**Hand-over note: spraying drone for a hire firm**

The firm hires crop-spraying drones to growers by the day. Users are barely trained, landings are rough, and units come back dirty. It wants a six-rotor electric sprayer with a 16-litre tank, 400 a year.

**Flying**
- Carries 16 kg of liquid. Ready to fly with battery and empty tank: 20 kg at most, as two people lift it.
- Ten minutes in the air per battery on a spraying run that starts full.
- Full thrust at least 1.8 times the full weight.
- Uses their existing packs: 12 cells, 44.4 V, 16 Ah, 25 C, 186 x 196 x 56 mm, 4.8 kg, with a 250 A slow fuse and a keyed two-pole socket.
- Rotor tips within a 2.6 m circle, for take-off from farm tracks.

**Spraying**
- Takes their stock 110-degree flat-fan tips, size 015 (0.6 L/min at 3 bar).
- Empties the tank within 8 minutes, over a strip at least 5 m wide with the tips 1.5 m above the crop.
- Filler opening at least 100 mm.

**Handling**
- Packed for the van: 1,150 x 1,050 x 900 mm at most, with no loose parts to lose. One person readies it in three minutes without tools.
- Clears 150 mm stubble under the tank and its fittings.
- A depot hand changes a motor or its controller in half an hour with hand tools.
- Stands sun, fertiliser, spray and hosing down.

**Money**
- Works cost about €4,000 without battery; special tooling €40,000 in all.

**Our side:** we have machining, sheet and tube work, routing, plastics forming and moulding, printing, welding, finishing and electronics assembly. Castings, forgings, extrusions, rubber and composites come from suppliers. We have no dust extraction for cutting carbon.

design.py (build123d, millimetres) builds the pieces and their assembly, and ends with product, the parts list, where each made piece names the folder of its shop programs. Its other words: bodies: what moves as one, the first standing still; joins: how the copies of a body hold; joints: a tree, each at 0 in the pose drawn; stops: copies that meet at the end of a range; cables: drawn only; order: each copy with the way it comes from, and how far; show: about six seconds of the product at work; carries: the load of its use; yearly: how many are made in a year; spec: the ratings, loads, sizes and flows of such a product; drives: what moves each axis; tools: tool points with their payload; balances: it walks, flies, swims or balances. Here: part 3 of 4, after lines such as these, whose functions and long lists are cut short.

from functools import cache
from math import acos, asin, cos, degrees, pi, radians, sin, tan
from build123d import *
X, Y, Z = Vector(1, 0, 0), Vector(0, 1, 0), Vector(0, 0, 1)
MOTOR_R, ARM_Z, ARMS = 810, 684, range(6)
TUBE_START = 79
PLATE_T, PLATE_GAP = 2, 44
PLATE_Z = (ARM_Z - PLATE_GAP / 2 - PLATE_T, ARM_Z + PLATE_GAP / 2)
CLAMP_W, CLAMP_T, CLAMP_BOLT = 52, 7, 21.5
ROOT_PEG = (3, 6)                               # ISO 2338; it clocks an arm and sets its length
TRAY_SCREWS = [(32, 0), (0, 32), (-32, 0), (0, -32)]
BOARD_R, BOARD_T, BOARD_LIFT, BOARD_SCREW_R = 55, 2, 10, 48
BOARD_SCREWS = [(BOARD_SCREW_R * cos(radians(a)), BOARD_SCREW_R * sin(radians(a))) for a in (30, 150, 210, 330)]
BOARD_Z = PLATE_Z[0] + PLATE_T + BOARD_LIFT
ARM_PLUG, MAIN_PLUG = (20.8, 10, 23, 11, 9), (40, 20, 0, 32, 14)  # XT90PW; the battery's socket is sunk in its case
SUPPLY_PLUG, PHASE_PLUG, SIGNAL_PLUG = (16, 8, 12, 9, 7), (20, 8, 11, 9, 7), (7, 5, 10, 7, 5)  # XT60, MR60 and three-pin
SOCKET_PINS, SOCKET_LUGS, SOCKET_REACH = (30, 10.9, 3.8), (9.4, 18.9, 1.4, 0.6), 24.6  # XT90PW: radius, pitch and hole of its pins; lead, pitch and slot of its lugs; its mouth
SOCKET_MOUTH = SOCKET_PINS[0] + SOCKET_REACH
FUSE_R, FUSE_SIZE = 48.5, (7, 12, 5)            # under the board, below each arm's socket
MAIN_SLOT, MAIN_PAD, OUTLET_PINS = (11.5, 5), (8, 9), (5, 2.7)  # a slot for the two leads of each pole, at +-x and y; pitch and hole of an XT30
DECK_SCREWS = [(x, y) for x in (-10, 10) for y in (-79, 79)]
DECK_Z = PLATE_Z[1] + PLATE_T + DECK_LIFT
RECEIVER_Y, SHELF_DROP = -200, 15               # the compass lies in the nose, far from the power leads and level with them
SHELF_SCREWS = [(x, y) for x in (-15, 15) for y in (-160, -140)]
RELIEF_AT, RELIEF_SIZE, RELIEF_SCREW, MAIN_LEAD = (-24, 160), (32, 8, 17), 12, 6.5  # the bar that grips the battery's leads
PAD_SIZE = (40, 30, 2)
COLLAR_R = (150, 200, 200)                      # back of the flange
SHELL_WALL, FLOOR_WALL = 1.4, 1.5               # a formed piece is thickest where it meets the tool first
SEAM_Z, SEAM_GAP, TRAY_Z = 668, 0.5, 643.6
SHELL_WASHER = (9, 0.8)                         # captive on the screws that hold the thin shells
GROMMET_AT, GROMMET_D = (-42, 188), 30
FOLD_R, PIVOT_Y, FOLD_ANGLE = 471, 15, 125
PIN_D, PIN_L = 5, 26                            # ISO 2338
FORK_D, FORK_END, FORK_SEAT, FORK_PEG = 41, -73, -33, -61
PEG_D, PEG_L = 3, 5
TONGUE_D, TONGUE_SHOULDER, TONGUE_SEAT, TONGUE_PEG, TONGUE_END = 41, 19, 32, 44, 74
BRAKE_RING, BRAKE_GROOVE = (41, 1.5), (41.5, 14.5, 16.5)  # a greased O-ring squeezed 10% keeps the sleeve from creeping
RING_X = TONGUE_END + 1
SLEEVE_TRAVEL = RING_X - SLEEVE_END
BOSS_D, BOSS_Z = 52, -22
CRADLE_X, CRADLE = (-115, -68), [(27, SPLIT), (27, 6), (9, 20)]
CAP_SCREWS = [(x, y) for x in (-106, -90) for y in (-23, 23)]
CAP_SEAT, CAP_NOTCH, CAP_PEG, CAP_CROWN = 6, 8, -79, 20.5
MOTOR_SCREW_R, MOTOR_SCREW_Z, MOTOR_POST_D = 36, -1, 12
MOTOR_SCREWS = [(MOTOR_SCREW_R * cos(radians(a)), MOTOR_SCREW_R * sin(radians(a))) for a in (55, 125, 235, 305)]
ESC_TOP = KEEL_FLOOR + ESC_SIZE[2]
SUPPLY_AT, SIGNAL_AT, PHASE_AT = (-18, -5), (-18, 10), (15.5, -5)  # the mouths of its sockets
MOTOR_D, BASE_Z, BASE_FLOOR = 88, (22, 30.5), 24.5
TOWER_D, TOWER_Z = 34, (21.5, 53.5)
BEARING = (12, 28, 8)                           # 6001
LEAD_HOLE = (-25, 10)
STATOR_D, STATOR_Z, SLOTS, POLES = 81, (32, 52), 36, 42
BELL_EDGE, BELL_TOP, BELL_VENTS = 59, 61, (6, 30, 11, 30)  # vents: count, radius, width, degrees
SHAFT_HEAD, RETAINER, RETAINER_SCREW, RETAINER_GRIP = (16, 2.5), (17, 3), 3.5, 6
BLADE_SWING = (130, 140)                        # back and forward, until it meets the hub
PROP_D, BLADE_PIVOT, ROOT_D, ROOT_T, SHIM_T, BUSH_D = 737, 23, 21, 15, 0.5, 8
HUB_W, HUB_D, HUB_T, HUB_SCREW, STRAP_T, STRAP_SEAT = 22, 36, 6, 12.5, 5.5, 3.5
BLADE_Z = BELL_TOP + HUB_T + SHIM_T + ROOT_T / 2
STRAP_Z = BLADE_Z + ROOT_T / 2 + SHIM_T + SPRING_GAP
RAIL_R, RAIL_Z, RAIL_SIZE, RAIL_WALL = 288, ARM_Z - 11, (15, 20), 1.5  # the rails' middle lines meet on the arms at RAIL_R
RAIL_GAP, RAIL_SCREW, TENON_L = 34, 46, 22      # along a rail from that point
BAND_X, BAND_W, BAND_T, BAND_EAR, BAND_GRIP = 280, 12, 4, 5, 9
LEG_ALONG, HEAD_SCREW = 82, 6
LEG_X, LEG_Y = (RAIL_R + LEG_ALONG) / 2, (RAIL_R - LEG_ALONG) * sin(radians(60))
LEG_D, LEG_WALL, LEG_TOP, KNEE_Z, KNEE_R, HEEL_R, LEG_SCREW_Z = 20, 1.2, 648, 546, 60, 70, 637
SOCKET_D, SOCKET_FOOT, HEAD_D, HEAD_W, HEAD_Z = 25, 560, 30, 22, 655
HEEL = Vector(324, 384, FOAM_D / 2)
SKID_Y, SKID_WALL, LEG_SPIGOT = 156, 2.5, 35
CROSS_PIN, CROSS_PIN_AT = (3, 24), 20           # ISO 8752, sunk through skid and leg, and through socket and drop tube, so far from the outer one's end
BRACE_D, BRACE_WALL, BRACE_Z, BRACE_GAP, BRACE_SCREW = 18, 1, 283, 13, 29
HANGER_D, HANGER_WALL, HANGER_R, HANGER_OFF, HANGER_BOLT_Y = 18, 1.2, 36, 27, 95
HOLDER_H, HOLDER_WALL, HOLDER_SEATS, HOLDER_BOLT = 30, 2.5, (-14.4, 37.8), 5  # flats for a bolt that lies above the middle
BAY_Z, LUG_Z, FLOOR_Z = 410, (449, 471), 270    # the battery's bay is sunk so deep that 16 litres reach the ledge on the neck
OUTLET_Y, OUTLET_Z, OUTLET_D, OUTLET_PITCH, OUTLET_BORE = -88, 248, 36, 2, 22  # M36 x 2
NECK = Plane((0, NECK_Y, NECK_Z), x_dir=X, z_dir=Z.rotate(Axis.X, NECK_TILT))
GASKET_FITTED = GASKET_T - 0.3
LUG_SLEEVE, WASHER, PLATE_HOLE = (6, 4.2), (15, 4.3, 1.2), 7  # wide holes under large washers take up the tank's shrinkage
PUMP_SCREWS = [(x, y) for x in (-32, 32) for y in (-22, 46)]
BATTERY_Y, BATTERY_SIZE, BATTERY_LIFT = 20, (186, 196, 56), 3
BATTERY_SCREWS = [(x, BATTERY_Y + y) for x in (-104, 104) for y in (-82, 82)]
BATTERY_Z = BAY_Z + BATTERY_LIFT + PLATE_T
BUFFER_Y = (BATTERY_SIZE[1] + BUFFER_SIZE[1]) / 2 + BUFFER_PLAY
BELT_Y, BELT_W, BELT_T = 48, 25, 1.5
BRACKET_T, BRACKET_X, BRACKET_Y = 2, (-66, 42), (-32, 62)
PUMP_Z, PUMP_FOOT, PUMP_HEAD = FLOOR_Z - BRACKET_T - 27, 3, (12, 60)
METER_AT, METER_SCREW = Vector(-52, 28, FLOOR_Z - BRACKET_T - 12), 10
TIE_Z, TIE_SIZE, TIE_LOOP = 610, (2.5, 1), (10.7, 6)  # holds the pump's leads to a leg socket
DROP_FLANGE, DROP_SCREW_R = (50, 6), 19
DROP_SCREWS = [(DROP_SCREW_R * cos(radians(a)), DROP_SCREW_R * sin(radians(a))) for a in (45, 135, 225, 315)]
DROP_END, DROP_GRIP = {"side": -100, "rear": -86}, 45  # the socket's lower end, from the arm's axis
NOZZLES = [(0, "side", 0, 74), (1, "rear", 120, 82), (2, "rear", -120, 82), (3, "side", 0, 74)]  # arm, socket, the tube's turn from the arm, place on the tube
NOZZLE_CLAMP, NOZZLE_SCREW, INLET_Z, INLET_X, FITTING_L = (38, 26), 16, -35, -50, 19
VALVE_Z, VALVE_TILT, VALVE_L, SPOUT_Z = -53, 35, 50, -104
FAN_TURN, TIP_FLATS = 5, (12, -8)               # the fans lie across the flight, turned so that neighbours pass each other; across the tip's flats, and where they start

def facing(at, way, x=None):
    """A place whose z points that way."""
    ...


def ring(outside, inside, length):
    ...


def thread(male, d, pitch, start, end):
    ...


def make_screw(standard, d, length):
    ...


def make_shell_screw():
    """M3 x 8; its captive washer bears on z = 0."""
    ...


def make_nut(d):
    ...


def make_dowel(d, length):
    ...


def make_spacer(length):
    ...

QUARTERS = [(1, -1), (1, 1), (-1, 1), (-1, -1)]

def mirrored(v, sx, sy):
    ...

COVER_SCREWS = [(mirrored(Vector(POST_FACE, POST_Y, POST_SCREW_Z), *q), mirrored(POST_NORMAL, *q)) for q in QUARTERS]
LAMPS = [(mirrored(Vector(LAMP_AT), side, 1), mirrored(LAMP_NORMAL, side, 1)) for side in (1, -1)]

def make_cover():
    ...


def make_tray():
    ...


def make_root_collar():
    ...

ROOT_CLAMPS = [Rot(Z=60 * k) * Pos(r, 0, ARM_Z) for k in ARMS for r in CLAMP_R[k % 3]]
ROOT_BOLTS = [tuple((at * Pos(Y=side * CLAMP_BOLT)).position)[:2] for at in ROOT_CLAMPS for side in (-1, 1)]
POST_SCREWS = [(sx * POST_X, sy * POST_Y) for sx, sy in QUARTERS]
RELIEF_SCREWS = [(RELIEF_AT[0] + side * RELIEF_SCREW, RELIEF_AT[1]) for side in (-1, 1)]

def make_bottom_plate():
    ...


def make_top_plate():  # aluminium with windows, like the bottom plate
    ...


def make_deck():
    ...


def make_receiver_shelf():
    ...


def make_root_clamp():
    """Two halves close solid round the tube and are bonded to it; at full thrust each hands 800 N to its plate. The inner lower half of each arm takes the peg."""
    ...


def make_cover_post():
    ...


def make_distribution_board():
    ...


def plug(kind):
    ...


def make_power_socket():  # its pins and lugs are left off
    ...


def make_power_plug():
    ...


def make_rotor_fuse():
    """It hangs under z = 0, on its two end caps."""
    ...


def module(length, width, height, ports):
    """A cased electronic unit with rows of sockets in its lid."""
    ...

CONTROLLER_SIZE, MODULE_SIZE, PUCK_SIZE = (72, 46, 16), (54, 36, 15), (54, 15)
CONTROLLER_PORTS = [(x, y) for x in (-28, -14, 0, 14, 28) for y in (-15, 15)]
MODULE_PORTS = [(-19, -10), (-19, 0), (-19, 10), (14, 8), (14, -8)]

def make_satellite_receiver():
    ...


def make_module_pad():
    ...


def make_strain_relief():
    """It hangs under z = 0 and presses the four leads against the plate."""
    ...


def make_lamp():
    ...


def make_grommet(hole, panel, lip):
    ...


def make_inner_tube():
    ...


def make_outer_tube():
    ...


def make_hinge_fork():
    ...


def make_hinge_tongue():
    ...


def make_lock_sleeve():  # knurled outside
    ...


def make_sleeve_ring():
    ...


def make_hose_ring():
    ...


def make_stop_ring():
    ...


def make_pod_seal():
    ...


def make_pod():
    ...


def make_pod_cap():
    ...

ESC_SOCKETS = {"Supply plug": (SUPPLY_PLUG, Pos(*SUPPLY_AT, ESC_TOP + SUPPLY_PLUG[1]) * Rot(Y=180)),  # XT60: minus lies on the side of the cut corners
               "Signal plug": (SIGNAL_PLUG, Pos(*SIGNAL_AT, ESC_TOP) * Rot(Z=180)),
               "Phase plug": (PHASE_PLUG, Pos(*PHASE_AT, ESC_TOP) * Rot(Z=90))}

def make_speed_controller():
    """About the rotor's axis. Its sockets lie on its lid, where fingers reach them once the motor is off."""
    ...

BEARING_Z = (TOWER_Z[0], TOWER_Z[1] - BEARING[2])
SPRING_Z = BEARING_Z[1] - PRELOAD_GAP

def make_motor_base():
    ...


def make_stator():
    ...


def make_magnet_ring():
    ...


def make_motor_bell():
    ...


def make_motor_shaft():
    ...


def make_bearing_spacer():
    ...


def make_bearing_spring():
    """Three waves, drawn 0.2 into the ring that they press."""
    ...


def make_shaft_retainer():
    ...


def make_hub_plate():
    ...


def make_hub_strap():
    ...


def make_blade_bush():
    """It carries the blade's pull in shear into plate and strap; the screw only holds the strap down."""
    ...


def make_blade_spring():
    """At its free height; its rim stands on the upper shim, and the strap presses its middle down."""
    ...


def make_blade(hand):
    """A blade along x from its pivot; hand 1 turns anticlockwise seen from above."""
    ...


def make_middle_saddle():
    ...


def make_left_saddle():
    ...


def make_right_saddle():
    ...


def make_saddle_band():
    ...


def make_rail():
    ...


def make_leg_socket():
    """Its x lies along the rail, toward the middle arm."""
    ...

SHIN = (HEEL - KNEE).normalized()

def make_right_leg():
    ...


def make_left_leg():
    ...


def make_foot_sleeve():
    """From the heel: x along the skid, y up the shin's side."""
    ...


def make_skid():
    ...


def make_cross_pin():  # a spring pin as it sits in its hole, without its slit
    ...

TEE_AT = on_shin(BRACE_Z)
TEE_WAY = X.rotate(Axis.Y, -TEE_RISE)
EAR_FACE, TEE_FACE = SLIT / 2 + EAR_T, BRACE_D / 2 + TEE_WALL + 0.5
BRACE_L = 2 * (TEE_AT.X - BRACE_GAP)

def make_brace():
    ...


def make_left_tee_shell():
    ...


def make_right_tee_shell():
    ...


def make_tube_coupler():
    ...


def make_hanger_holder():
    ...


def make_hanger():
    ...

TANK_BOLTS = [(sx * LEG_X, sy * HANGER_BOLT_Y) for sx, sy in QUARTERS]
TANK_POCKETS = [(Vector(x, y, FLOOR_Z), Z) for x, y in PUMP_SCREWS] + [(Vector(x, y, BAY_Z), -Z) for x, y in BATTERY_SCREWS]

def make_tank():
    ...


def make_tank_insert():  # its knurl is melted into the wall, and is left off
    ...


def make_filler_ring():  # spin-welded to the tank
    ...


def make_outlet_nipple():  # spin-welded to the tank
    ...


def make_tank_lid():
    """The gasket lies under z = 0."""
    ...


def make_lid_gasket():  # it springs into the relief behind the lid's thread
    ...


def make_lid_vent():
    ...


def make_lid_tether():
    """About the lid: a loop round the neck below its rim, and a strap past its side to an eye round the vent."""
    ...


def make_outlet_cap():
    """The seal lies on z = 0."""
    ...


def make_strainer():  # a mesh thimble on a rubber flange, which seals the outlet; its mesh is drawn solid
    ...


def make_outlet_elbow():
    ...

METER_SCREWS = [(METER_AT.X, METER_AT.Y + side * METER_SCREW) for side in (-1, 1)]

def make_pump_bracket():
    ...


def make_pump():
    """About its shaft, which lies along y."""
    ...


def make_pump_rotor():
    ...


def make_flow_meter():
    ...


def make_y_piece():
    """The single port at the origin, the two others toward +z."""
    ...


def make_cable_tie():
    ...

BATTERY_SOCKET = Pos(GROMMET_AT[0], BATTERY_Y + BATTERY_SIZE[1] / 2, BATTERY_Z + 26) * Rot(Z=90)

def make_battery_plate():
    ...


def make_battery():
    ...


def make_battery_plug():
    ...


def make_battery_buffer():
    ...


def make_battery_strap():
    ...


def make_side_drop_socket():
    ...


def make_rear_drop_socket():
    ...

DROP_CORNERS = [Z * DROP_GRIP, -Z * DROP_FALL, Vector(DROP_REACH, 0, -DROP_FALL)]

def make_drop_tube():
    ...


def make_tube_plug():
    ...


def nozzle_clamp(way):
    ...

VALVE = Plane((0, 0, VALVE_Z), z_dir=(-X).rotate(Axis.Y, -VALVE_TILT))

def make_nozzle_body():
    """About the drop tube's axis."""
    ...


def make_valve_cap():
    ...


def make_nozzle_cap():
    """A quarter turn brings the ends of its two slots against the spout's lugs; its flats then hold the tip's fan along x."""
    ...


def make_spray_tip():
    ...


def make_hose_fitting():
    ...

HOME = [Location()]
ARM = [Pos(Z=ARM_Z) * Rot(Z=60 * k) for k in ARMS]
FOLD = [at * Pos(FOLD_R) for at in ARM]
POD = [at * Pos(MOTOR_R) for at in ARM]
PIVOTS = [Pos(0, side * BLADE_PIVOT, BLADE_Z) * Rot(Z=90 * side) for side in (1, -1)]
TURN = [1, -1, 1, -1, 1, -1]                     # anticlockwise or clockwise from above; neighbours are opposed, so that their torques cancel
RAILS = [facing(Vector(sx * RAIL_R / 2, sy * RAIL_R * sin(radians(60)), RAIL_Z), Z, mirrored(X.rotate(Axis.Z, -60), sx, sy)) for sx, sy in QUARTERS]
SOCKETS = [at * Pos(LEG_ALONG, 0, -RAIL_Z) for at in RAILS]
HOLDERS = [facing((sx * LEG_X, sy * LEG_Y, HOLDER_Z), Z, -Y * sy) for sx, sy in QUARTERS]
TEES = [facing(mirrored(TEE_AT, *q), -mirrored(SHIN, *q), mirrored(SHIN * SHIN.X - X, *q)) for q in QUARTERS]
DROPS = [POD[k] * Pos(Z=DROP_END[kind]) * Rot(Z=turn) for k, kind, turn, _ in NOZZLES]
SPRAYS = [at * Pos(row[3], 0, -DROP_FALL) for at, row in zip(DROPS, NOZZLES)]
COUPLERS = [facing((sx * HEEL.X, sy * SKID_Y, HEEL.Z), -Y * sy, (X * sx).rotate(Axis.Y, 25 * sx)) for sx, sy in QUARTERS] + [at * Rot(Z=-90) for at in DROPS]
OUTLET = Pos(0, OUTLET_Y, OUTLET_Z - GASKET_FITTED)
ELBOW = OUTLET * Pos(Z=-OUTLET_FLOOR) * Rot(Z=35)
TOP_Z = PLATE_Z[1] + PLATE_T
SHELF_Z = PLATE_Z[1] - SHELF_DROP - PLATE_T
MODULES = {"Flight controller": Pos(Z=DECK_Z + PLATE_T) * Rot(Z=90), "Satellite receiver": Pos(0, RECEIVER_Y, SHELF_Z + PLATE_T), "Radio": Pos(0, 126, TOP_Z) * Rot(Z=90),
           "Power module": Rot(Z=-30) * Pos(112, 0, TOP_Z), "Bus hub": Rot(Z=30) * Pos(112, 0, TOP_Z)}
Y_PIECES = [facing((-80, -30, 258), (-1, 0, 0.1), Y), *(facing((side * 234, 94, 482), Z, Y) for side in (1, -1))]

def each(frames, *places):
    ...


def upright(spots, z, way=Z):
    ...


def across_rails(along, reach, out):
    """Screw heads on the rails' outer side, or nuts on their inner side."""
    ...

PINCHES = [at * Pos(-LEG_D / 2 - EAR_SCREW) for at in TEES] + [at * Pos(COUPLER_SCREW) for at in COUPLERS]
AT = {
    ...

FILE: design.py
    "Root peg": each(ROOT_CLAMPS[::2], Pos(Z=-PLATE_GAP / 2)),
    "Root bolt": upright(ROOT_BOLTS, TOP_Z),
    "Root nut": upright(ROOT_BOLTS, PLATE_Z[0], -Z),
    "Cover post": [facing((x, y, PLATE_Z[0] + PLATE_T), Z, X * x) for x, y in POST_SCREWS],
    "Post screw": upright(POST_SCREWS, PLATE_Z[0], -Z),
    "Cover": HOME,
    "Cover screw": [facing(at + normal * (SHELL_WALL + 0.4), normal) for at, normal in COVER_SCREWS],
    "Tray": HOME,
    "Tray spacer": upright(TRAY_SCREWS, TRAY_Z + SHELL_WALL),
    "Tray screw": upright(TRAY_SCREWS, PLATE_Z[0] + PLATE_T) + upright(TRAY_SCREWS, TRAY_Z + SHELL_WALL - FLOOR_WALL, -Z),
    "Lamp": [facing(*lamp) for lamp in LAMPS],
    "Grommet": [Pos(*GROMMET_AT, TRAY_Z)],
    "Distribution board": [Pos(Z=BOARD_Z)],
    "Spacer": upright(BOARD_SCREWS, BOARD_Z - BOARD_LIFT) + upright(DECK_SCREWS, TOP_Z),
    "Spacer screw": upright(BOARD_SCREWS, PLATE_Z[0], -Z) + upright(BOARD_SCREWS, BOARD_Z + BOARD_T) + upright(DECK_SCREWS, PLATE_Z[1], -Z) + upright(DECK_SCREWS, DECK_Z + PLATE_T),
    "Power socket": each(ARM, Pos(SOCKET_MOUTH, 0, BOARD_Z + BOARD_T - ARM_Z)),
    "Power plug": each(ARM, Pos(SOCKET_MOUTH, 0, BOARD_Z + BOARD_T - ARM_Z)),
    "Rotor fuse": each(ARM, Pos(FUSE_R, 0, BOARD_Z - ARM_Z)),
    "Strain relief": [Pos(*RELIEF_AT, PLATE_Z[1])],
    "Relief screw": upright(RELIEF_SCREWS, TOP_Z),
    "Relief nut": upright(RELIEF_SCREWS, PLATE_Z[1] - RELIEF_SIZE[2], -Z),
    "Deck": [Pos(Z=DECK_Z)],
    "Shelf spacer": upright(SHELF_SCREWS, SHELF_Z + PLATE_T),
    "Receiver shelf": [Pos(Z=SHELF_Z)],
    "Shelf screw": upright(SHELF_SCREWS, TOP_Z) + upright(SHELF_SCREWS, SHELF_Z, -Z),
    "Module pad": list(MODULES.values()),
    **{name: [at * Pos(Z=PAD_SIZE[2])] for name, at in MODULES.items()},
    "Inner tube": each(ARM, Pos(TUBE_START)),
    "Root collar": [at * facing((COLLAR_R[k % 3], 0, 0), X) for k, at in enumerate(ARM)],
    "Hinge fork": FOLD,
    "Fork peg": each(FOLD, *(facing((FORK_PEG, side * FORK_D / 2, 0), Y * side) for side in (1, -1))),
    "Hinge pin": each(FOLD, Pos(0, PIVOT_Y, -PIN_L / 2)),
    "Hinge tongue": FOLD,
    "Tongue peg": each(FOLD, *(facing((TONGUE_PEG, side * (TONGUE_D / 2 - 0.1), 0), Y * side) for side in (1, -1))),
    "Sleeve O-ring": each(FOLD, facing((sum(BRAKE_GROOVE[1:]) / 2, 0, 0), X)),
    "Lock sleeve": FOLD,
    "Outer tube": each(FOLD, Pos(TONGUE_SEAT)),
    "Hose ring": each(FOLD[:4], facing((RING_X, 0, 0), X, Y)),
    "Stop ring": each(FOLD[4:], facing((RING_X, 0, 0), X, Y)),
    "Pod seal": each(POD, facing((CRADLE_X[0], 0, 0), -X, Y)),
    "Pod": POD,
    "Pod cap": POD,
    "Cap screw": each(POD, *upright(CAP_SCREWS, CAP_SEAT)),
    "Cap peg": each(POD, Pos(CAP_PEG, 0, CAP_CROWN)),
    "Speed controller": POD,
    "Controller screw": each(POD, facing((0, 0, BOSS_Z), -Z)),
    **{name: each(POD, at) for name, (_, at) in ESC_SOCKETS.items()},
    "Motor base": POD,
    "Motor screw": each(POD, *upright(MOTOR_SCREWS, MOTOR_SCREW_Z, -Z)),
    "Lead grommet": each(POD, Pos(LEAD_HOLE[0], 0, TOWER_Z[0])),
    "Stator": POD,
    "Bearing outer ring": each(POD, *(Pos(Z=z) for z in BEARING_Z)),
    "Bearing inner ring": each(POD, *(Pos(Z=z) for z in BEARING_Z)),
    "Bearing spacer": each(POD, Pos(Z=BEARING_Z[0] + BEARING[2])),
    "Bearing spring": each(POD, Pos(Z=SPRING_Z)),
    "Motor shaft": POD,
    "Motor bell": POD,
    "Magnet ring": POD,
    "Shaft retainer": each(POD, facing((0, 0, TOWER_Z[0] - RETAINER[1]), -Z, X)),
    "Retainer screw": each(POD, *upright([(-RETAINER_SCREW, 0), (RETAINER_SCREW, 0)], TOWER_Z[0] - RETAINER[1], -Z)),
    "Hub plate": each(POD, Pos(Z=BELL_TOP)),
    "Hub screw": each(POD, *upright([(-HUB_SCREW, 0), (HUB_SCREW, 0)], BELL_TOP + HUB_T)),
    "Blade bush": each(each(POD, *PIVOTS), Pos(Z=BELL_TOP - BLADE_Z)),
    "Blade shim": each(each(POD, *PIVOTS), Pos(Z=-ROOT_T / 2 - SHIM_T), Pos(Z=ROOT_T / 2)),
    "Blade spring": each(each(POD, *PIVOTS), Pos(Z=ROOT_T / 2 + SHIM_T)),
    "Anticlockwise blade": each(POD[0::2], *PIVOTS),
    "Clockwise blade": each(POD[1::2], *PIVOTS),
    "Hub strap": each(POD, Pos(Z=STRAP_Z)),
    "Blade screw": each(each(POD, *PIVOTS), Pos(Z=STRAP_Z + STRAP_SEAT - BLADE_Z)),
    "Middle saddle": [ARM[0], ARM[3]],
    "Left saddle": [ARM[5], ARM[2]],
    "Right saddle": [ARM[1], ARM[4]],
    "Saddle band": each(ARM, Pos(BAND_X)),
    "Band screw": each(ARM, *upright([(BAND_X, -CLAMP_BOLT), (BAND_X, CLAMP_BOLT)], BAND_EAR)),
    "Rail": each(RAILS, Pos(RAIL_GAP)),
    "Rail screw": across_rails((RAIL_SCREW, RAIL_R - RAIL_SCREW), RAIL_SIZE[0] / 2, 1),
    "Rail nut": across_rails((RAIL_SCREW, RAIL_R - RAIL_SCREW), RAIL_SIZE[0] / 2, -1),
    "Leg socket": SOCKETS,
    "Socket screw": across_rails((LEG_ALONG - HEAD_SCREW, LEG_ALONG + HEAD_SCREW), HEAD_W / 2, 1),
    "Socket nut": across_rails((LEG_ALONG - HEAD_SCREW, LEG_ALONG + HEAD_SCREW), HEAD_W / 2, -1),
    "Leg screw": each(SOCKETS, facing((-SOCKET_D / 2, 0, LEG_SCREW_Z), -X)),
    "Leg nut": each(SOCKETS, facing((SOCKET_D / 2, 0, LEG_SCREW_Z), X)),
    "Right leg": [Location(), Rot(Z=180)],
    "Left leg": [Rot(Z=180), Location()],
    "Foot sleeve": [facing(mirrored(HEEL, *q), (-Y * q[1]).cross(-mirrored(SHIN, *q)), -Y * q[1]) for q in QUARTERS],
    "Skid": [Pos(side * HEEL.X, -SKID_Y, HEEL.Z) * Rot(Z=90) for side in (1, -1)],
    "Left tee shell": TEES,
    "Right tee shell": TEES,
    "Brace": [facing((-BRACE_L / 2, sy * TEE_AT.Y, BRACE_Z), at.y_axis.direction, X) for at, sy in zip(TEES, (-1, 1))],
    "Brace screw": each(TEES, facing(TEE_WAY * BRACE_SCREW + Y * TEE_FACE, Y)),
    "Brace nut": each(TEES, facing(TEE_WAY * BRACE_SCREW - Y * TEE_FACE, -Y)),
    "Tube coupler": COUPLERS,
    "Cross pin": [Pos(sx * HEEL.X, sy * (SKID_Y - CROSS_PIN_AT), HEEL.Z) for sx, sy in QUARTERS] + [POD[k] * facing((0, 0, DROP_END[kind] + CROSS_PIN_AT), X) for k, kind, *_ in NOZZLES],
    "Pinch screw": each(PINCHES, facing(Y * EAR_FACE, Y)),
    "Pinch nut": each(PINCHES, facing(-Y * EAR_FACE, -Y, Z)),
    "Hanger holder": HOLDERS,
    "Holder bolt": each(HOLDERS, facing((HOLDER_SEATS[1], 0, HOLDER_BOLT), X)),
    "Holder nut": each(HOLDERS, facing((HOLDER_SEATS[0], 0, HOLDER_BOLT), -X)),
    "Hanger": [Pos(LEG_X), Pos(-LEG_X)],
    "Tank": HOME,
    "Filler ring": [NECK.location],
    "Outlet nipple": [facing((0, OUTLET_Y, OUTLET_Z), -Z)],
    "Tank sleeve": upright(TANK_BOLTS, LUG_Z[0]),
    "Tank bolt": upright(TANK_BOLTS, LUG_Z[1] + HANGER_D + WASHER[2]),
    "Large washer": upright(TANK_BOLTS, LUG_Z[1] + HANGER_D) + upright(TANK_BOLTS, LUG_Z[0], -Z) + upright(BATTERY_SCREWS, BATTERY_Z),
    "Tank nut": upright(TANK_BOLTS, LUG_Z[0] - WASHER[2], -Z),
    "Tank insert": [facing(at, -way) for at, way in TANK_POCKETS],
    "Lid gasket": [NECK.location],
    "Tank lid": [NECK.location * Pos(Z=GASKET_FITTED)],
    "Lid vent": [NECK.location * Pos(Z=GASKET_FITTED)],
    "Lid tether": [NECK.location * Pos(Z=GASKET_FITTED)],
    "Strainer": [OUTLET],
    "Outlet cap": [OUTLET],
    "Outlet elbow": [ELBOW],
    "Pump bracket": [Pos(Z=FLOOR_Z - BRACKET_T)],
    "Pump": [Pos(Z=PUMP_Z)],
    "Pump rotor": [Pos(Z=PUMP_Z) * Rot(X=-90)],
    "Pump screw": upright(PUMP_SCREWS, FLOOR_Z - BRACKET_T - PUMP_FOOT, -Z),
    "Flow meter": [Pos(METER_AT)],
    "Meter screw": upright(METER_SCREWS, FLOOR_Z),
    "Y piece": Y_PIECES,
    "Cable tie": [Pos(-LEG_X, LEG_Y, TIE_Z)],
    "Plate spacer": upright(BATTERY_SCREWS, BAY_Z),
    "Battery plate": [Pos(Z=BAY_Z + BATTERY_LIFT)],
    "Plate screw": upright(BATTERY_SCREWS, BATTERY_Z + WASHER[2]),
    "Battery": HOME,
    "Battery buffer": [Pos(0, BATTERY_Y + side * BUFFER_Y, BATTERY_Z) for side in (-1, 1)],
    "Battery plug": [BATTERY_SOCKET],
    "Battery strap": [Pos(0, BATTERY_Y + side * BELT_Y, BAY_Z + BATTERY_LIFT) for side in (-1, 1)],
    "Side drop socket": [POD[0], POD[3]],
    "Rear drop socket": [POD[1], POD[2]],
    "Drop screw": each(POD[:4], *upright(DROP_SCREWS, BOSS_Z - DROP_FLANGE[1], -Z)),
    "Drop tube": DROPS,
    "Tube plug": each(DROPS, facing(DROP_CORNERS[-1], X)),
    "Nozzle body": SPRAYS,
    "Nozzle clamp": SPRAYS,
    "Nozzle screw": each(SPRAYS, *upright([(0, -NOZZLE_SCREW), (0, NOZZLE_SCREW)], 9)),
    "Valve cap": each(SPRAYS, VALVE.offset(VALVE_L).location),
    "Nozzle cap": each(SPRAYS, Pos(Z=SPOUT_Z) * Rot(Z=FAN_TURN)),
    "Spray tip": each(SPRAYS, Pos(Z=SPOUT_Z) * Rot(Z=FAN_TURN)),
    "Hose fitting": each(SPRAYS, facing((INLET_X, 0, INLET_Z), -X)),
}


def copies(piece, name):
    return [at * piece for at in AT[name]]


if __name__ == "__main__":
    assembly = Compound(children=[
        *copies(make_bottom_plate(), "Bottom plate"),  # Bottom plate
        *copies(make_top_plate(), "Top plate"),  # Top plate
        *copies(make_root_clamp(), "Root clamp"),  # Root clamp
        *copies(make_dowel(*ROOT_PEG), "Root peg"),  # Root peg
        *copies(make_screw("ISO4762", 3, 55), "Root bolt"),  # Root bolt
        *copies(make_nut(3), "Root nut"),  # Root nut
        *copies(make_cover_post(), "Cover post"),  # Cover post
        *copies(make_screw("ISO7380", 3, 8), "Post screw"),  # Post screw
        *copies(make_cover(), "Cover"),  # Cover
        *copies(make_shell_screw(), "Cover screw"),  # Cover screw
        *copies(make_tray(), "Tray"),  # Tray
        *copies(ring(8, 3, 15), "Tray spacer"),  # Tray spacer
        *copies(make_shell_screw(), "Tray screw"),  # Tray screw
        *copies(make_lamp(), "Lamp"),  # Lamp
        *copies(make_grommet(GROMMET_D, SHELL_WALL, 2), "Grommet"),  # Grommet
        *copies(make_distribution_board(), "Distribution board"),  # Distribution board
        *copies(make_spacer(10), "Spacer"),  # Spacer
        *copies(make_screw("ISO7380", 3, 6), "Spacer screw"),  # Spacer screw
        *copies(make_power_socket(), "Power socket"),  # Power socket
        *copies(make_power_plug(), "Power plug"),  # Power plug
        *copies(make_rotor_fuse(), "Rotor fuse"),  # Rotor fuse
        *copies(make_strain_relief(), "Strain relief"),  # Strain relief
        *copies(make_screw("ISO7380", 3, 25), "Relief screw"),  # Relief screw
        *copies(make_nut(3), "Relief nut"),  # Relief nut
        *copies(make_deck(), "Deck"),  # Deck
        *copies(make_spacer(SHELF_DROP), "Shelf spacer"),  # Shelf spacer
        *copies(make_receiver_shelf(), "Receiver shelf"),  # Receiver shelf
        *copies(make_screw("ISO7380", 3, 8), "Shelf screw"),  # Shelf screw
        *copies(make_module_pad(), "Module pad"),  # Module pad
        *copies(module(*CONTROLLER_SIZE, CONTROLLER_PORTS), "Flight controller"),  # Flight controller
        *copies(make_satellite_receiver(), "Satellite receiver"),  # Satellite receiver
        *copies(module(*MODULE_SIZE, MODULE_PORTS), "Radio"),  # Radio
        *copies(module(*MODULE_SIZE, MODULE_PORTS), "Power module"),  # Power module
        *copies(module(*MODULE_SIZE, MODULE_PORTS), "Bus hub"),  # Bus hub
        *copies(make_inner_tube(), "Inner tube"),  # Inner tube
        *copies(make_root_collar(), "Root collar"),  # Root collar
        *copies(make_hinge_fork(), "Hinge fork"),  # Hinge fork
        *copies(make_screw("ISO7380", PEG_D, PEG_L), "Fork peg"),  # Fork peg
        *copies(make_dowel(PIN_D, PIN_L), "Hinge pin"),  # Hinge pin
        *copies(make_hinge_tongue(), "Hinge tongue"),  # Hinge tongue
        *copies(make_screw("ISO4026", PEG_D, PEG_L), "Tongue peg"),  # Tongue peg
        *copies(make_sleeve_ring(), "Sleeve O-ring"),  # Sleeve O-ring
        *copies(make_lock_sleeve(), "Lock sleeve"),  # Lock sleeve
        *copies(make_outer_tube(), "Outer tube"),  # Outer tube
        *copies(make_hose_ring(), "Hose ring"),  # Hose ring
        *copies(make_stop_ring(), "Stop ring"),  # Stop ring
        *copies(make_pod_seal(), "Pod seal"),  # Pod seal
        *copies(make_pod(), "Pod"),  # Pod
        *copies(make_pod_cap(), "Pod cap"),  # Pod cap
        *copies(make_screw("ISO4762", 3, 14), "Cap screw"),  # Cap screw
        *copies(make_screw("ISO4762", PEG_D, PEG_L), "Cap peg"),  # Cap peg

        *copies(make_speed_controller(), "Speed controller"),  # Speed controller
        *copies(make_screw("ISO10642", 4, 10), "Controller screw"),  # Controller screw
        *copies(plug(SUPPLY_PLUG), "Supply plug"),  # Supply plug
        *copies(plug(SIGNAL_PLUG), "Signal plug"),  # Signal plug
        *copies(plug(PHASE_PLUG), "Phase plug"),  # Phase plug
        *copies(make_motor_base(), "Motor base"),  # Motor base
        *copies(make_screw("ISO4762", 4, 25), "Motor screw"),  # Motor screw
        *copies(make_grommet(LEAD_HOLE[1], BASE_FLOOR - TOWER_Z[0], 1), "Lead grommet"),  # Lead grommet
        *copies(make_stator(), "Stator"),  # Stator
        *copies(ring(BEARING[1], 17.7, BEARING[2]), "Bearing outer ring"),  # Bearing outer ring
        *copies(ring(17.1, BEARING[0], BEARING[2]), "Bearing inner ring"),  # Bearing inner ring
        *copies(make_bearing_spacer(), "Bearing spacer"),  # Bearing spacer
        *copies(make_bearing_spring(), "Bearing spring"),  # Bearing spring
        *copies(make_motor_shaft(), "Motor shaft"),  # Motor shaft
        *copies(make_motor_bell(), "Motor bell"),  # Motor bell
        *copies(make_magnet_ring(), "Magnet ring"),  # Magnet ring
        *copies(make_shaft_retainer(), "Shaft retainer"),  # Shaft retainer
        *copies(make_screw("ISO10642", 3, 8), "Retainer screw"),  # Retainer screw
        *copies(make_hub_plate(), "Hub plate"),  # Hub plate
        *copies(make_screw("ISO7380", 4, 12), "Hub screw"),  # Hub screw
        *copies(make_blade_bush(), "Blade bush"),  # Blade bush
        *copies(ring(20, BUSH_D + 0.1, SHIM_T), "Blade shim"),  # Blade shim
        *copies(make_blade_spring(), "Blade spring"),  # Blade spring
        *copies(make_blade(1), "Anticlockwise blade"),  # Anticlockwise blade
        *copies(make_blade(-1), "Clockwise blade"),  # Clockwise blade
        *copies(make_hub_strap(), "Hub strap"),  # Hub strap
        *copies(make_screw("ISO7380", 5, 12), "Blade screw"),  # Blade screw
        *copies(make_middle_saddle(), "Middle saddle"),  # Middle saddle
        *copies(make_left_saddle(), "Left saddle"),  # Left saddle
        *copies(make_right_saddle(), "Right saddle"),  # Right saddle
        *copies(make_saddle_band(), "Saddle band"),  # Saddle band
        *copies(make_screw("ISO4762", 3, 12), "Band screw"),  # Band screw
        *copies(make_rail(), "Rail"),  # Rail
        *copies(make_screw("ISO7380", 4, 22), "Rail screw"),  # Rail screw
        *copies(make_nut(4), "Rail nut"),  # Rail nut
        *copies(make_leg_socket(), "Leg socket"),  # Leg socket
        *copies(make_screw("ISO7380", 4, 30), "Socket screw"),  # Socket screw
        *copies(make_nut(4), "Socket nut"),  # Socket nut
        *copies(make_screw("ISO7380", 4, 32), "Leg screw"),  # Leg screw
        *copies(make_nut(4), "Leg nut"),  # Leg nut
        *copies(make_right_leg(), "Right leg"),  # Right leg
        *copies(make_left_leg(), "Left leg"),  # Left leg
        *copies(make_foot_sleeve(), "Foot sleeve"),  # Foot sleeve
        *copies(make_skid(), "Skid"),  # Skid
        *copies(make_left_tee_shell(), "Left tee shell"),  # Left tee shell
        *copies(make_right_tee_shell(), "Right tee shell"),  # Right tee shell
        *copies(make_brace(), "Brace"),  # Brace
        *copies(make_screw("ISO7380", 3, 30), "Brace screw"),  # Brace screw
        *copies(make_nut(3), "Brace nut"),  # Brace nut
        *copies(make_tube_coupler(), "Tube coupler"),  # Tube coupler
        *copies(make_cross_pin(), "Cross pin"),  # Cross pin
        *copies(make_screw("ISO4762", 3, 16), "Pinch screw"),  # Pinch screw
        *copies(make_nut(3), "Pinch nut"),  # Pinch nut
        *copies(make_hanger_holder(), "Hanger holder"),  # Hanger holder
        *copies(make_screw("ISO4762", 4, 60), "Holder bolt"),  # Holder bolt
        *copies(make_nut(4), "Holder nut"),  # Holder nut
        *copies(make_hanger(), "Hanger"),  # Hanger
        *copies(make_tank(), "Tank"),  # Tank
        *copies(make_filler_ring(), "Filler ring"),  # Filler ring
        *copies(make_outlet_nipple(), "Outlet nipple"),  # Outlet nipple
        *copies(ring(*LUG_SLEEVE, LUG_Z[1] - LUG_Z[0] + HANGER_D), "Tank sleeve"),  # Tank sleeve
        *copies(make_screw("ISO4762", 4, 50), "Tank bolt"),  # Tank bolt
        *copies(ring(*WASHER), "Large washer"),  # Large washer
        *copies(make_nut(4), "Tank nut"),  # Tank nut
        *copies(make_tank_insert(), "Tank insert"),  # Tank insert
        *copies(make_lid_gasket(), "Lid gasket"),  # Lid gasket
        *copies(make_tank_lid(), "Tank lid"),  # Tank lid
        *copies(make_lid_vent(), "Lid vent"),  # Lid vent
        *copies(make_lid_tether(), "Lid tether"),  # Lid tether
        *copies(make_strainer(), "Strainer"),  # Strainer
        *copies(make_outlet_cap(), "Outlet cap"),  # Outlet cap
        *copies(make_outlet_elbow(), "Outlet elbow"),  # Outlet elbow
        *copies(make_pump_bracket(), "Pump bracket"),  # Pump bracket
        *copies(make_pump(), "Pump"),  # Pump
        *copies(make_pump_rotor(), "Pump rotor"),  # Pump rotor
        *copies(make_screw("ISO4762", 4, 12), "Pump screw"),  # Pump screw
        *copies(make_flow_meter(), "Flow meter"),  # Flow meter
        *copies(make_screw("ISO7380", 3, 8), "Meter screw"),  # Meter screw
        *copies(make_y_piece(), "Y piece"),  # Y piece
        *copies(make_cable_tie(), "Cable tie"),  # Cable tie
        *copies(ring(12, 4.3, BATTERY_LIFT), "Plate spacer"),  # Plate spacer
        *copies(make_battery_plate(), "Battery plate"),  # Battery plate
        *copies(make_battery_buffer(), "Battery buffer"),  # Battery buffer
        *copies(make_screw("ISO7380", 4, 14), "Plate screw"),  # Plate screw
        *copies(make_battery(), "Battery"),  # Battery
        *copies(make_battery_plug(), "Battery plug"),  # Battery plug
        *copies(make_battery_strap(), "Battery strap"),  # Battery strap
        *copies(make_side_drop_socket(), "Side drop socket"),  # Side drop socket
        *copies(make_rear_drop_socket(), "Rear drop socket"),  # Rear drop socket
        *copies(make_screw("ISO7380", 3, 10), "Drop screw"),  # Drop screw
        *copies(make_drop_tube(), "Drop tube"),  # Drop tube
        *copies(make_tube_plug(), "Tube plug"),  # Tube plug
        *copies(make_nozzle_body(), "Nozzle body"),  # Nozzle body
        *copies(nozzle_clamp(1), "Nozzle clamp"),  # Nozzle clamp
        *copies(make_screw("ISO4762", 4, 16), "Nozzle screw"),  # Nozzle screw
        *copies(make_valve_cap(), "Valve cap"),  # Valve cap
        *copies(make_nozzle_cap(), "Nozzle cap"),  # Nozzle cap
        *copies(make_spray_tip(), "Spray tip"),  # Spray tip
        *copies(make_hose_fitting(), "Hose fitting"),  # Hose fitting
    ])


# ================================================================ the product
ALUMINIUM, STAINLESS, LAMINATE = "aluminium 6061-T6", "stainless steel 303", "phenolic laminate"
EXTRUDED, HIGH_STRENGTH, SHEET = "aluminium 6063-T6", "aluminium 7075-T6", "aluminium 5052-H32"
NYLON, ACETAL, EPDM, FKM = "PA6-GF30", "acetal (POM)", "rubber EPDM", "rubber FKM"
ANODISED, CARBON, BLACK, RUBBER = "#2b2b2c anodised", "#38383a plastic", "#232324 plastic", "black rubber"
RED, TANK_GREY = "#ee0d12 plastic", "#c9c9c9 plastic"


def made(folder, material, finish, **more):
    return {"folder": folder, "material": material, "finish": finish, **more}


def bought(what, finish, material, grams, **more):
    return {"bought": what, "finish": finish, "material": material, "grams": grams, **more}


def carbon_tube(d, wall, length, grams):
    """Stock tube, which its supplier cuts to length, drills and seals at the cut edges. Its clear epoxy coat keeps the fibres off the aluminium round it."""
    return bought(f"roll-wrapped carbon fibre tube {d:g} x {d - 2 * wall:g}, 90 GPa lengthwise, {length:g} long, drilled and clear-coated", CARBON, "carbon fibre", grams)


def screw(what):
    return {"bought": what, "finish": "stainless steel"}


def locked(what):
    """A screw that has no locknut carries a patch of thread lock."""
    return screw(what + " with locking patch")


def shell_screw():
    return bought("button head screw M3 x 8 with captive 9 mm washer and locking patch", "stainless steel", "stainless steel 304", 0.9,
                  threads=[thread(True, 3, 0.5, Z * 0, Z * (SHELL_WASHER[1] - 8))])


def named(piece, part=0, of=1):
    """The names of a piece's copies, or of one of several equal shares of them."""
    count = len(AT[piece]) // of
    return [f"{piece}-{part * count + n + 1}" for n in range(count)]


def one(piece, index=0):
    return f"{piece}-{index + 1}"


def on_arm(k, *pieces):
    return [copy for piece in pieces for copy in named(piece, k, 6)]


def spot(place, *point):
    return (place * Pos(*point)).position


def aim(place, way=Z):
    return spot(place, *way) - place.position


def place_of(copy):
    piece, _, number = copy.rpartition("-")
    return AT[piece][int(number) - 1]


def blades(k):
    return named("Anticlockwise blade" if TURN[k] > 0 else "Clockwise blade", k // 2, 3)


def root_clamps(k):
    """The two upper halves, then the two lower ones."""
    return named("Root clamp", k, 12) + named("Root clamp", k + 6, 12)


def arm_stop(k):
    return one("Hose ring", k) if k < 4 else one("Stop ring", k - 4)


SADDLES = [one("Middle saddle"), one("Right saddle"), one("Left saddle", 1), one("Middle saddle", 1), one("Right saddle", 1), one("Left saddle")]
LEGS = [one("Left leg"), one("Right leg"), one("Left leg", 1), one("Right leg", 1)]
DROP_SOCKETS = [one("Side drop socket"), one("Rear drop socket"), one("Rear drop socket", 1), one("Side drop socket", 1)]
NOZZLE_PIECES = ("Drop screw", "Drop tube", "Tube plug", "Nozzle body", "Nozzle clamp", "Nozzle screw", "Valve cap", "Nozzle cap", "Spray tip", "Hose fitting")

bodies, joints, stops, drives, joins = {"frame": []}, [], [], [], []
for k in ARMS:
    n, tube, outer = k + 1, one("Inner tube", k), one("Outer tube", k)
    bodies[f"arm {n}"] = [arm_stop(k), *on_arm(k, "Hinge tongue", "Tongue peg", "Sleeve O-ring", "Outer tube", "Pod seal", "Pod", "Pod cap", "Cap screw", "Cap peg", "Speed controller",
                                               "Controller screw", *ESC_SOCKETS, "Motor base", "Motor screw", "Lead grommet", "Stator", "Bearing outer ring", "Bearing spring")]
    bodies[f"sleeve {n}"] = on_arm(k, "Lock sleeve")
    bodies[f"rotor {n}"] = on_arm(k, "Bearing inner ring", "Bearing spacer", "Motor shaft", "Motor bell", "Magnet ring", "Shaft retainer", "Retainer screw",
                                  "Hub plate", "Hub screw", "Blade bush", "Blade shim", "Blade spring", "Hub strap", "Blade screw")
    joints += [
        {"name": f"fold {n}", "type": "hinge", "on": "frame", "moves": f"arm {n}", "at": spot(FOLD[k], 0, PIVOT_Y, 0), "axis": Z, "range": [0, FOLD_ANGLE],
         "after": {f"lock {n}.slide": SLEEVE_TRAVEL, f"blade {n}a": 90, f"blade {n}b": -90}, "holds_by": [one("Lock sleeve", k), one("Hinge fork", k)]},
        {"name": f"lock {n}", "type": "turn-slide", "on": f"arm {n}", "moves": f"sleeve {n}", "at": FOLD[k].position, "axis": aim(ARM[k], X), "range": [0, SLEEVE_TRAVEL]},
        {"name": f"rotor {n}", "type": "hinge", "on": f"arm {n}", "moves": f"rotor {n}", "at": spot(POD[k], 0, 0, BELL_TOP), "axis": Z * TURN[k]},
    ]
    for letter, blade, pivot, shim in zip("ab", blades(k), PIVOTS, on_arm(k, "Blade shim")[1::2]):
        bodies[f"blade {n}{letter}"] = [blade]
        joints.append({"name": f"blade {n}{letter}", "type": "hinge", "on": f"rotor {n}", "moves": f"blade {n}{letter}", "at": (POD[k] * pivot).position, "axis": Z,
                       "range": [-BLADE_SWING[TURN[k] < 0], BLADE_SWING[TURN[k] > 0]], "holds_by": [shim, blade]})
    stops += [{"joint": f"fold {n}", "at": angle, "between": on_arm(k, "Hinge fork", "Hinge tongue")} for angle in (0, FOLD_ANGLE)]
    drives.append({"joint": f"rotor {n}", "by": on_arm(k, "Stator", "Magnet ring"), "rated": 3.4, "peak": 6, "speed": 4440 * 6, "brake": False})
    # The tubes are abraded where they are bonded; the epoxy's film parts their fibres from the aluminium there
    joins += [[half, tube, "glue"] for half in root_clamps(k)] + [[half, tube, "clamp"] for half in (SADDLES[k], one("Saddle band", k))]
    joins += [[one("Root collar", k), tube, "press"], [one("Hinge fork", k), tube, "glue"], [*on_arm(k, "Hinge pin", "Hinge fork"), "press"],
              [one("Hinge tongue", k), outer, "glue"], [arm_stop(k), outer, "press"], [one("Pod seal", k), outer, "press"],
              [one("Pod", k), outer, "clamp"], [one("Pod cap", k), outer, "clamp"], [one("Root peg", k), root_clamps(k)[2], "press"],
              [*on_arm(k, "Lead grommet", "Motor base"), "press"],
              [*on_arm(k, "Stator", "Motor base"), "glue"], [*on_arm(k, "Magnet ring", "Motor bell"), "glue"], [*on_arm(k, "Motor shaft", "Motor bell"), "press"],
              [one("Power socket", k), "Distribution board-1", "solder"], [one("Rotor fuse", k), "Distribution board-1", "solder"], [*on_arm(k, "Power plug", "Power socket"), "press"]]
    joins += [[*on_arm(k, name, "Speed controller"), "press"] for name in ESC_SOCKETS] + [[copy, one("Hub plate", k), "press"] for copy in on_arm(k, "Blade bush")]
    joins += [[on_arm(k, "Bearing outer ring")[0], one("Motor base", k), "press"]] + [[copy, one("Motor shaft", k), "press"] for copy in on_arm(k, "Bearing inner ring")]
for k in range(4):
    bodies[f"arm {k + 1}"] += [DROP_SOCKETS[k], one("Tube coupler", 4 + k), one("Cross pin", 4 + k), one("Pinch screw", 8 + k), one("Pinch nut", 8 + k),
                               *(c for piece in NOZZLE_PIECES for c in named(piece, k, 4))]
    joins += [[one("Tube coupler", 4 + k), DROP_SOCKETS[k], "clamp"], [one("Tube coupler", 4 + k), one("Drop tube", k), "clamp"],
              [one("Nozzle body", k), one("Drop tube", k), "clamp"], [one("Nozzle clamp", k), one("Drop tube", k), "clamp"],
              [one("Tube coupler", k), LEGS[k], "clamp"], [one("Tube coupler", k), one("Skid", k // 2), "clamp"],
              [one("Left tee shell", k), LEGS[k], "clamp"], [one("Right tee shell", k), LEGS[k], "clamp"], [one("Foot sleeve", k), LEGS[k], "press"],
              [one("Tube plug", k), one("Drop tube", k), "press"], [one("Cross pin", k), LEGS[k], "press"], [one("Cross pin", 4 + k), DROP_SOCKETS[k], "press"]]
for pad, name in zip(named("Module pad"), MODULES):
    joins += [[pad, one(name), "glue"], [pad, {"Flight controller": "Deck-1", "Satellite receiver": "Receiver shelf-1"}.get(name, "Top plate-1"), "glue"]]
joins += [[copy, "Tank-1", "press"] for copy in named("Tank insert")]  # knurled, and melted in with a hot tip
joins += [[copy, "Tray-1", "glue"] for copy in named("Lamp")] + [["Grommet-1", "Tray-1", "press"], ["Cable tie-1", "Leg socket-3", "tie"]]
joins += [["Filler ring-1", "Tank-1", "weld"], ["Outlet nipple-1", "Tank-1", "weld"], ["Lid vent-1", "Tank lid-1", "press"], ["Lid gasket-1", "Tank lid-1", "press"], ["Lid tether-1", "Tank-1", "press"]]
joins += [["Battery plug-1", "Battery-1", "press"]] + [[copy, "Battery plate-1", "glue"] for copy in named("Battery buffer")]
joins += [[strap, other, "tie"] for strap in named("Battery strap") for other in ("Battery-1", "Battery plate-1")]  # closed by hook and loop
bodies["pump rotor"] = ["Pump rotor-1"]
joints.append({"name": "pump", "type": "hinge", "on": "frame", "moves": "pump rotor", "at": Z * PUMP_Z, "axis": Y})
drives.append({"joint": "pump", "by": ["Pump-1", "Pump rotor-1"], "rated": 0.15, "peak": 0.3, "speed": 3000 * 6, "brake": False})


# ---- Order of assembly
def put(copies, way=None, travel=60, **more):
    step = {"put": [copies] if isinstance(copies, str) else copies, **more}
    return step if way is None else {**step, "from": way, "travel": travel}


def driven(copies, travel=60):
    """Screws, nuts and fittings go in along their own axes; those that are parallel in one step."""
    ways = {}
    for copy in copies:
        ways.setdefault(tuple(round(c, 4) for c in aim(place_of(copy))), []).append(copy)
    return [put(same, way, travel) for way, same in ways.items()]


def group(name, steps, way, travel):
    return [{"group": name, "steps": steps}, put("@" + name, way, travel)]


def centre_steps():
    """Each arm is laid on its peg, and the plates are bolted up before the glue in the clamps sets."""
    spacers, screws = named("Spacer"), named("Spacer screw")
    steps = [put("Bottom plate-1"), put(spacers[:4] + named("Cover post"), Z), put(named("Tray spacer"), -Z), *driven(screws[:4] + named("Post screw") + named("Tray screw")[:4])]
    steps += [*group("board", [put("Distribution board-1"), put(named("Power socket"), Z), put(named("Rotor fuse"), -Z)], Z, 60), *driven(screws[4:8])]
    for k in ARMS:
        out = aim(ARM[k], X)
        upper, pegged, plain = root_clamps(k)[:2], *root_clamps(k)[2:]
        arm = [put(one("Inner tube", k)), put(one("Root collar", k), -out, 160), put(one("Hinge fork", k), out), *driven(on_arm(k, "Fork peg"))]
        steps += [*group(f"pegged clamp {k + 1}", [put(pegged), put(one("Root peg", k), -Z, 15)], Z, 60), put(plain, Z), *group(f"inner arm {k + 1}", arm, Z, 90), put(upper, Z)]
        steps.append(put(one("Power plug", k), path=[out * (ARM_PLUG[4] + 1), Z * 80]))
    top = [put("Top plate-1"), put(spacers[4:], Z), *driven(screws[8:12]), put("Strain relief-1", -Z), *driven(named("Relief screw")), *driven(named("Relief nut")),
           put(named("Shelf spacer"), -Z), put("Receiver shelf-1", -Z), *driven(named("Shelf screw"))]
    steps += [*group("top", top, Z, 60), *driven(named("Root bolt"), 70), *driven(named("Root nut"))]
    steps += [put("Deck-1", Z), *driven(screws[12:]), put(named("Module pad"), Z), put([one(name) for name in MODULES], Z)]
    return steps + [*group("tray", [put("Tray-1"), *driven(named("Lamp")), put("Grommet-1", Z)], -Z, 80), *driven(named("Tray screw")[4:])]


def arm_steps(k):
    out, here = aim(ARM[k], X), lambda *pieces: on_arm(k, *pieces)
    lower, upper = zip(here("Bearing outer ring"), here("Bearing inner ring"))
    bell = [put(here("Motor bell")), put(here("Magnet ring"), -Z), put(here("Motor shaft"), Z), put(list(upper), -Z), put(here("Bearing spacer"), -Z)]
    plugs = [put(here(name), path=[aim(POD[k] * at, X) * (kind[4] + 1), Z * 50]) for name, (kind, at) in ESC_SOCKETS.items()]
    motor = [put(here("Motor base")), put(list(lower), -Z), put(here("Bearing spring"), Z), put(here("Lead grommet"), Z), put(here("Stator"), Z),
             *group(f"bell {k + 1}", bell, Z, 60), put(here("Shaft retainer"), -Z), *driven(here("Retainer screw"))]
    return [put(here("Hinge tongue"), out), put(here("Hinge pin"), Z), put(here("Sleeve O-ring"), in_place="opened"), put(here("Lock sleeve"), out, 120),
            put(here("Outer tube"), out), *driven(here("Tongue peg")), put(arm_stop(k), out, 220), put(here("Pod seal"), out, 70), put(here("Pod"), -Z),
            put(here("Pod cap"), Z), *driven(here("Cap screw", "Cap peg")), put(here("Speed controller"), Z), *driven(here("Controller screw")), *plugs,
            *group(f"motor {k + 1}", motor, Z, 60), *driven(here("Motor screw"))]


def rail_steps(side):
    """One side's saddles, rails, leg sockets and hanger holders."""
    quarters, arms = ((0, 1), (5, 1)) if side == 0 else ((2, 3), (2, 4))
    steps = [put(SADDLES[3 * side])]
    for q, k in zip(quarters, arms):
        away = -aim(RAILS[q], X)
        steps += [put(one("Rail", q), away), put(SADDLES[k], away), *driven(named("Rail screw", q, 4)), *driven(named("Rail nut", q, 4)),
                  put(one("Leg socket", q), -Z), *driven(named("Socket screw", q, 4)), *driven(named("Socket nut", q, 4)), put(one("Hanger holder", q), -Z)]
    return group(f"rails {side + 1}", steps, -Z, 60)


def tank_steps():
    washers = named("Large washer")
    pump = [put("Pump bracket-1"), put("Flow meter-1", -Z), *driven(named("Meter screw"))]
    lid = [put("Tank lid-1"), put("Lid gasket-1", -NECK.z_dir)]
    steps = [put("Tank-1"), *driven(["Filler ring-1", "Outlet nipple-1", *named("Tank insert")]), *group("bracket", pump, -Z, 60),
             put(["Pump-1", "Pump rotor-1"], -Z), *driven(named("Pump screw")),
             put("Strainer-1", -Z), put("Outlet cap-1", -Z), put("Outlet elbow-1", -Z), put(named("Plate spacer"), Z, 100), put("Battery plate-1", Z, 100), put(washers[8:], Z, 100),
             *driven(named("Plate screw"), 100), put(named("Battery buffer"), Z, 100), *group("lid", lid, NECK.z_dir, 60)]
    return [*group("tank", steps, -Z, 120), put(named("Tank sleeve"), Z), put(washers[:4], Z), *driven(named("Tank bolt")), put(washers[4:8], -Z), *driven(named("Tank nut")),
            put("Lid tether-1", in_place="opened"), put("Lid vent-1", NECK.z_dir)]


def skid_steps(side):
    steps = [put(one("Skid", side))]
    for q in (2 * side, 2 * side + 1):
        away = Y * QUARTERS[q][1]
        fitted = [put(LEGS[q]), put(one("Foot sleeve", q), along=LEGS[q])]
        steps += [put(one("Tube coupler", q), away), *group(f"leg {q + 1}", fitted, away, 60), put(one("Cross pin", q), -Z, 30)]
        steps += driven([one("Pinch screw", 4 + q)], 25) + driven([one("Pinch nut", 4 + q)], 15)
    return {"group": f"skid {side + 1}", "steps": steps}


def gear_steps():
    steps = [step for side in (0, 1) for step in (skid_steps(side), put(f"@skid {side + 1}", -Z, 100))]
    return [*steps, *driven(named("Leg screw"), 40), *driven(named("Leg nut"), 15),
            put(named("Hanger"), -Z), *driven(named("Holder bolt"), 70), *driven(named("Holder nut"), 15)]


def brace_steps():
    """They come after the tank, whose neck overhangs the front one."""
    steps = []
    for q in (2, 3, 0, 1):
        steps.append(put(one("Right tee shell", q), aim(TEES[q], -Y), 30))
        if q > 1:
            steps.append(put(one("Brace", 3 - q), aim(TEES[q], Y), 30))
        steps += [put(one("Left tee shell", q), aim(TEES[q], Y), 30), *driven([one("Pinch screw", q), one("Brace screw", q)], 35), *driven([one("Pinch nut", q), one("Brace nut", q)], 15)]
    return steps


def nozzle_steps(k):
    cap = {"group": f"nozzle cap {k + 1}", "steps": [put(one("Nozzle cap", k)), put(one("Spray tip", k), Z)]}
    nozzle = [put(one("Nozzle body", k)), *driven([one("Valve cap", k), one("Hose fitting", k)]),
              cap, put(f"@nozzle cap {k + 1}", -Z, 30, turn={"at": SPRAYS[k].position, "axis": Z, "angle": -90})]
    return [put(DROP_SOCKETS[k], -Z), *driven(named("Drop screw", k, 4)), put(one("Tube coupler", 4 + k), -Z), put(one("Drop tube", k), -Z), *driven([one("Cross pin", 4 + k)], 30),
            *driven([one("Pinch screw", 8 + k)]), *driven([one("Pinch nut", 8 + k), one("Tube plug", k)]), *group(f"nozzle {k + 1}", nozzle, -Z, 60),
            put(one("Nozzle clamp", k), Z, 30), *driven(named("Nozzle screw", k, 4), 30)]


def propeller_steps():
    shims = named("Blade shim")
    hubs = [step for k in ARMS for step in group(f"hub {k + 1}", [put(one("Hub plate", k)), put(on_arm(k, "Blade bush"), -Z)], Z, 60)]
    return [*hubs, *driven(named("Hub screw")), put(shims[0::2], Z), put([b for k in ARMS for b in blades(k)], Z),
            put(shims[1::2], Z), put(named("Blade spring"), Z), put(named("Hub strap"), Z), *driven(named("Blade screw"))]


# Torques in N m, each above the drag of its locknut or patch: 0.25 on the shell's screws and the pinch screws of the nylon clamps, 0.5 on bands, pod caps,
#   nozzle clamps and the flow meter, 0.6 into the tank's inserts, 1.1 on other M3, 1.5 on M4 through tubes, 2.5 on other M4, 4 on M5.
# The sleeves' threads, bores and O-rings are greased. Each bell is held shaft upward while its base is pressed on, so that the spacer stays on the shaft.
order = [
    *centre_steps(), put("Cover-1", Z, 140), *driven(named("Cover screw"), 20), *(step for k in ARMS for step in arm_steps(k)),
    *rail_steps(0), *rail_steps(1), put(named("Saddle band"), Z), *driven(named("Band screw")), *gear_steps(), *tank_steps(), *brace_steps(), put("Cable tie-1", in_place="tied"),
    *(step for k in range(4) for step in nozzle_steps(k)), *(put(copy, X * place_of(copy).position.X / abs(place_of(copy).position.X), 400) for copy in named("Y piece")), *propeller_steps(),
    put("Battery-1", path=[Z * 12, Y * 340]), put(named("Battery strap"), in_place="threaded"), put(named("Battery plug"), Y),
]


# ---- Cables and hoses
def line(d, finish, *stations):
    """Through stations (body, place, point[, direction]); without a direction it runs smoothly from the station before to the next."""
    points = [spot(place, *point) for _, place, point, *_ in stations]
    through = []
    for n, (body, place, _, *way) in enumerate(stations):
        near = [(b - a).normalized() for a, b in zip(points[max(n - 1, 0):n + 1], points[max(n, 1):n + 2])] if n else [points[1] - points[0]]
        through.append([body, points[n], (aim(place, Vector(way[0])) if way else sum(near, Vector())).normalized()])
    return {"d": d, "finish": finish, "through": through}


def fixed(point, way=None, place=HOME[0]):
    return ("frame", place, tuple(point), *([way] if way else []))


def port(name, index, way):
    """A socket in a module's lid."""
    ports, size = (CONTROLLER_PORTS, CONTROLLER_SIZE) if name == "Flight controller" else (MODULE_PORTS, MODULE_SIZE)
    return fixed((*ports[index], size[2] - 2), way, AT[name][0])


def jumper(start, end, rise=20):
    a, b = spot(start[1], *start[2]), spot(end[1], *end[2])
    return line(2.5, "grey rubber", start, fixed(((a.X + b.X) / 2, (a.Y + b.Y) / 2, max(a.Z, b.Z) + rise), Vector(b.X - a.X, b.Y - a.Y, 0)), end)


# Supply: the battery, 44.4 V (50.4 V full), through its own 250 A slow fuse, one keyed anti-spark plug (300 A, 450 A for a minute) and two 8 AWG silicone leads
#   for each pole (250 A together, 400 A for 30 s) to the distribution board, of six 4 oz layers; 112 A in hover with a full tank, 50 A with an empty one, 392 A at most, which the flight controller is set to cut back to 232 A (550 N) after 5 s.
#   Pulling the plug cuts every drive; the handset's disarm command stops them through the flight controller.
# Rotors 1 to 6: 44.4 V, 18.5 A in hover and 65 A peak each, from an 80 A fuse each on the board, by an XT90 plug, two 12 AWG leads through tube and hinge, and an XT60 plug to the speed controller,
#   then an MR60 plug and three 12 AWG phase leads in thin FEP to the stator; a signal lead from the flight controller. They are sensorless, without encoder or brake.
#   Each gives 63 N at 2700 rpm and 2.5 N m in hover, and about 130 N at most. The XT60 and the signal plug pass the hinge's bore.
#   A braided sleeve guards the three leads through the hinge; it is left off
# Pump: 44.4 V 1.5 A from the board's 5 A fuse; its command, and the flow meter's 5 V and pulses, from the bus hub.
# Power module: 44.4 V from the board's 3 A fuse; gives 5 V 3 A to flight controller and satellite receiver, 12 V 2 A to lamps and hub, and through the hub to the radio.
# The leads of pump, meter, lamps and modules have two to four cores and a small plug at each end; each is drawn as one strand
BOARD_TOP = BOARD_Z + BOARD_T
PLUG_Z = BOARD_TOP + ARM_PLUG[1] / 2 - ARM_Z
SIGNAL_PORTS = [4, 8, 9, 5, 1, 0]
# In the inner tube the leads are twisted into a set coil: it gives the 33 mm that folding draws out and takes them back, and it cancels their field outside the tube
COIL_START, COIL_R, COIL_PITCH, COIL_TURNS = 106, 10.5, 104, 3
PHASE_LEAD, PHASE_PITCH, LOOP_Z = 3.2, 5, 10      # half a turn in the pod lets the motor be lifted off and unplugged
cables = []
for k in ARMS:
    arm, at, pod = f"arm {k + 1}", ARM[k], POD[k]

    def through_arm(y, z, clock, end):
        turns = [(at * Rot(X=clock + 90 * n), COIL_START + n * COIL_PITCH / 4) for n in range(4 * COIL_TURNS + 1)]
        coil = [fixed((x, COIL_R, 0), (COIL_PITCH, 0, 2 * pi * COIL_R), turned_by) for turned_by, x in turns]
        return [*coil, fixed((FOLD_R - 22, y, z), X, at), (arm, at, (FOLD_R + 30, y, z), X), (arm, pod, (CRADLE_X[1] - 10, y, z), X), (arm, pod, end, X)]

    for side, finish in ((-1, "red rubber"), (1, "black rubber")):
        end = (SUPPLY_AT[0] - SUPPLY_PLUG[3], SUPPLY_AT[1] + side * 3.6, ESC_TOP + SUPPLY_PLUG[1] / 2)
        cables.append(line(4.5, finish, fixed((SOCKET_MOUTH + ARM_PLUG[3], side * SOCKET_PINS[1] / 2, PLUG_Z), X, at), *through_arm(side * 3.5, -2.5, side * 16 - 90, end)))
    cables.append(line(2.5, "grey rubber", port("Flight controller", SIGNAL_PORTS[k], Z), fixed((45, 0, 72), X, at), fixed((61, 0, 54), -Z, at), fixed((61, 0, 22), -Z, at),
                       fixed((78, 0, 8), X, at), *through_arm(0, 4, 90, (SIGNAL_AT[0] - SIGNAL_PLUG[3], SIGNAL_AT[1], ESC_TOP + SIGNAL_PLUG[1] / 2))))
    for phase in range(3):
        r, y, lead = PHASE_AT[0] + (phase - 1) * PHASE_PITCH, PHASE_AT[1] + PHASE_PLUG[3], X * LEAD_HOLE[0] + (X * 1.9).rotate(Axis.Z, -120 * phase)
        cables.append(line(PHASE_LEAD, "black rubber", (arm, pod, (r, y, ESC_TOP + PHASE_PLUG[1] / 2), Y), (arm, pod, (-2, y + r, LOOP_Z - 2), (-1, 0, 0.2)),
                           *((arm, pod, (lead.X, lead.Y, z), Z) for z in (TOWER_Z[0] + 1, STATOR_Z[0]))))

GX, GY = GROMMET_AT

for side, finish in ((-1, "red rubber"), (1, "black rubber")):
    for layer in range(2):
        pad_y = MAIN_PAD[1] + (layer - 0.5) * MAIN_LEAD
        x, z, y = side * MAIN_LEAD / 2, PLATE_Z[1] - (layer + 0.5) * MAIN_LEAD, GY + 7 * (1 - layer)
        gripped = [fixed((RELIEF_AT[0] + x, RELIEF_AT[1] + end * RELIEF_SIZE[1] / 2, z), Y) for end in (-1, 1)]
        contact = spot(BATTERY_SOCKET, MAIN_PLUG[3], -side * MAIN_PLUG[0] / 4, MAIN_PLUG[1] / 2 + (layer - 0.5) * MAIN_LEAD)
        cables.append(line(MAIN_LEAD, finish, fixed((side * MAIN_PAD[0], pad_y, BOARD_TOP), Z), fixed((x, pad_y + 30, z), Y), fixed((x, 100, z), Y), *gripped,
                           *(fixed((GX + x, y, height), -Z) for height in (665, 630, contact.Z + 45)), fixed(contact, -Y)))


def down_to_pump(dx, dy, tied):
    """Through the grommet, then down beside the left rear leg, out of the battery's way."""
    x, y, tie = GX + dx, GY + dy, Vector(-LEG_X, LEG_Y, TIE_Z) + tied
    return [*(fixed((x, y, z), -Z) for z in (665, 642)), fixed((x - 16, y, 626 + dx / 2), -X), fixed((tie.X + 18, tie.Y, 628), -X), fixed(tie, -Z),
            fixed((tie.X + 8, tie.Y, 570)), fixed((-150, tie.Y, 420)), fixed((-96 + dx, 166, 320))]
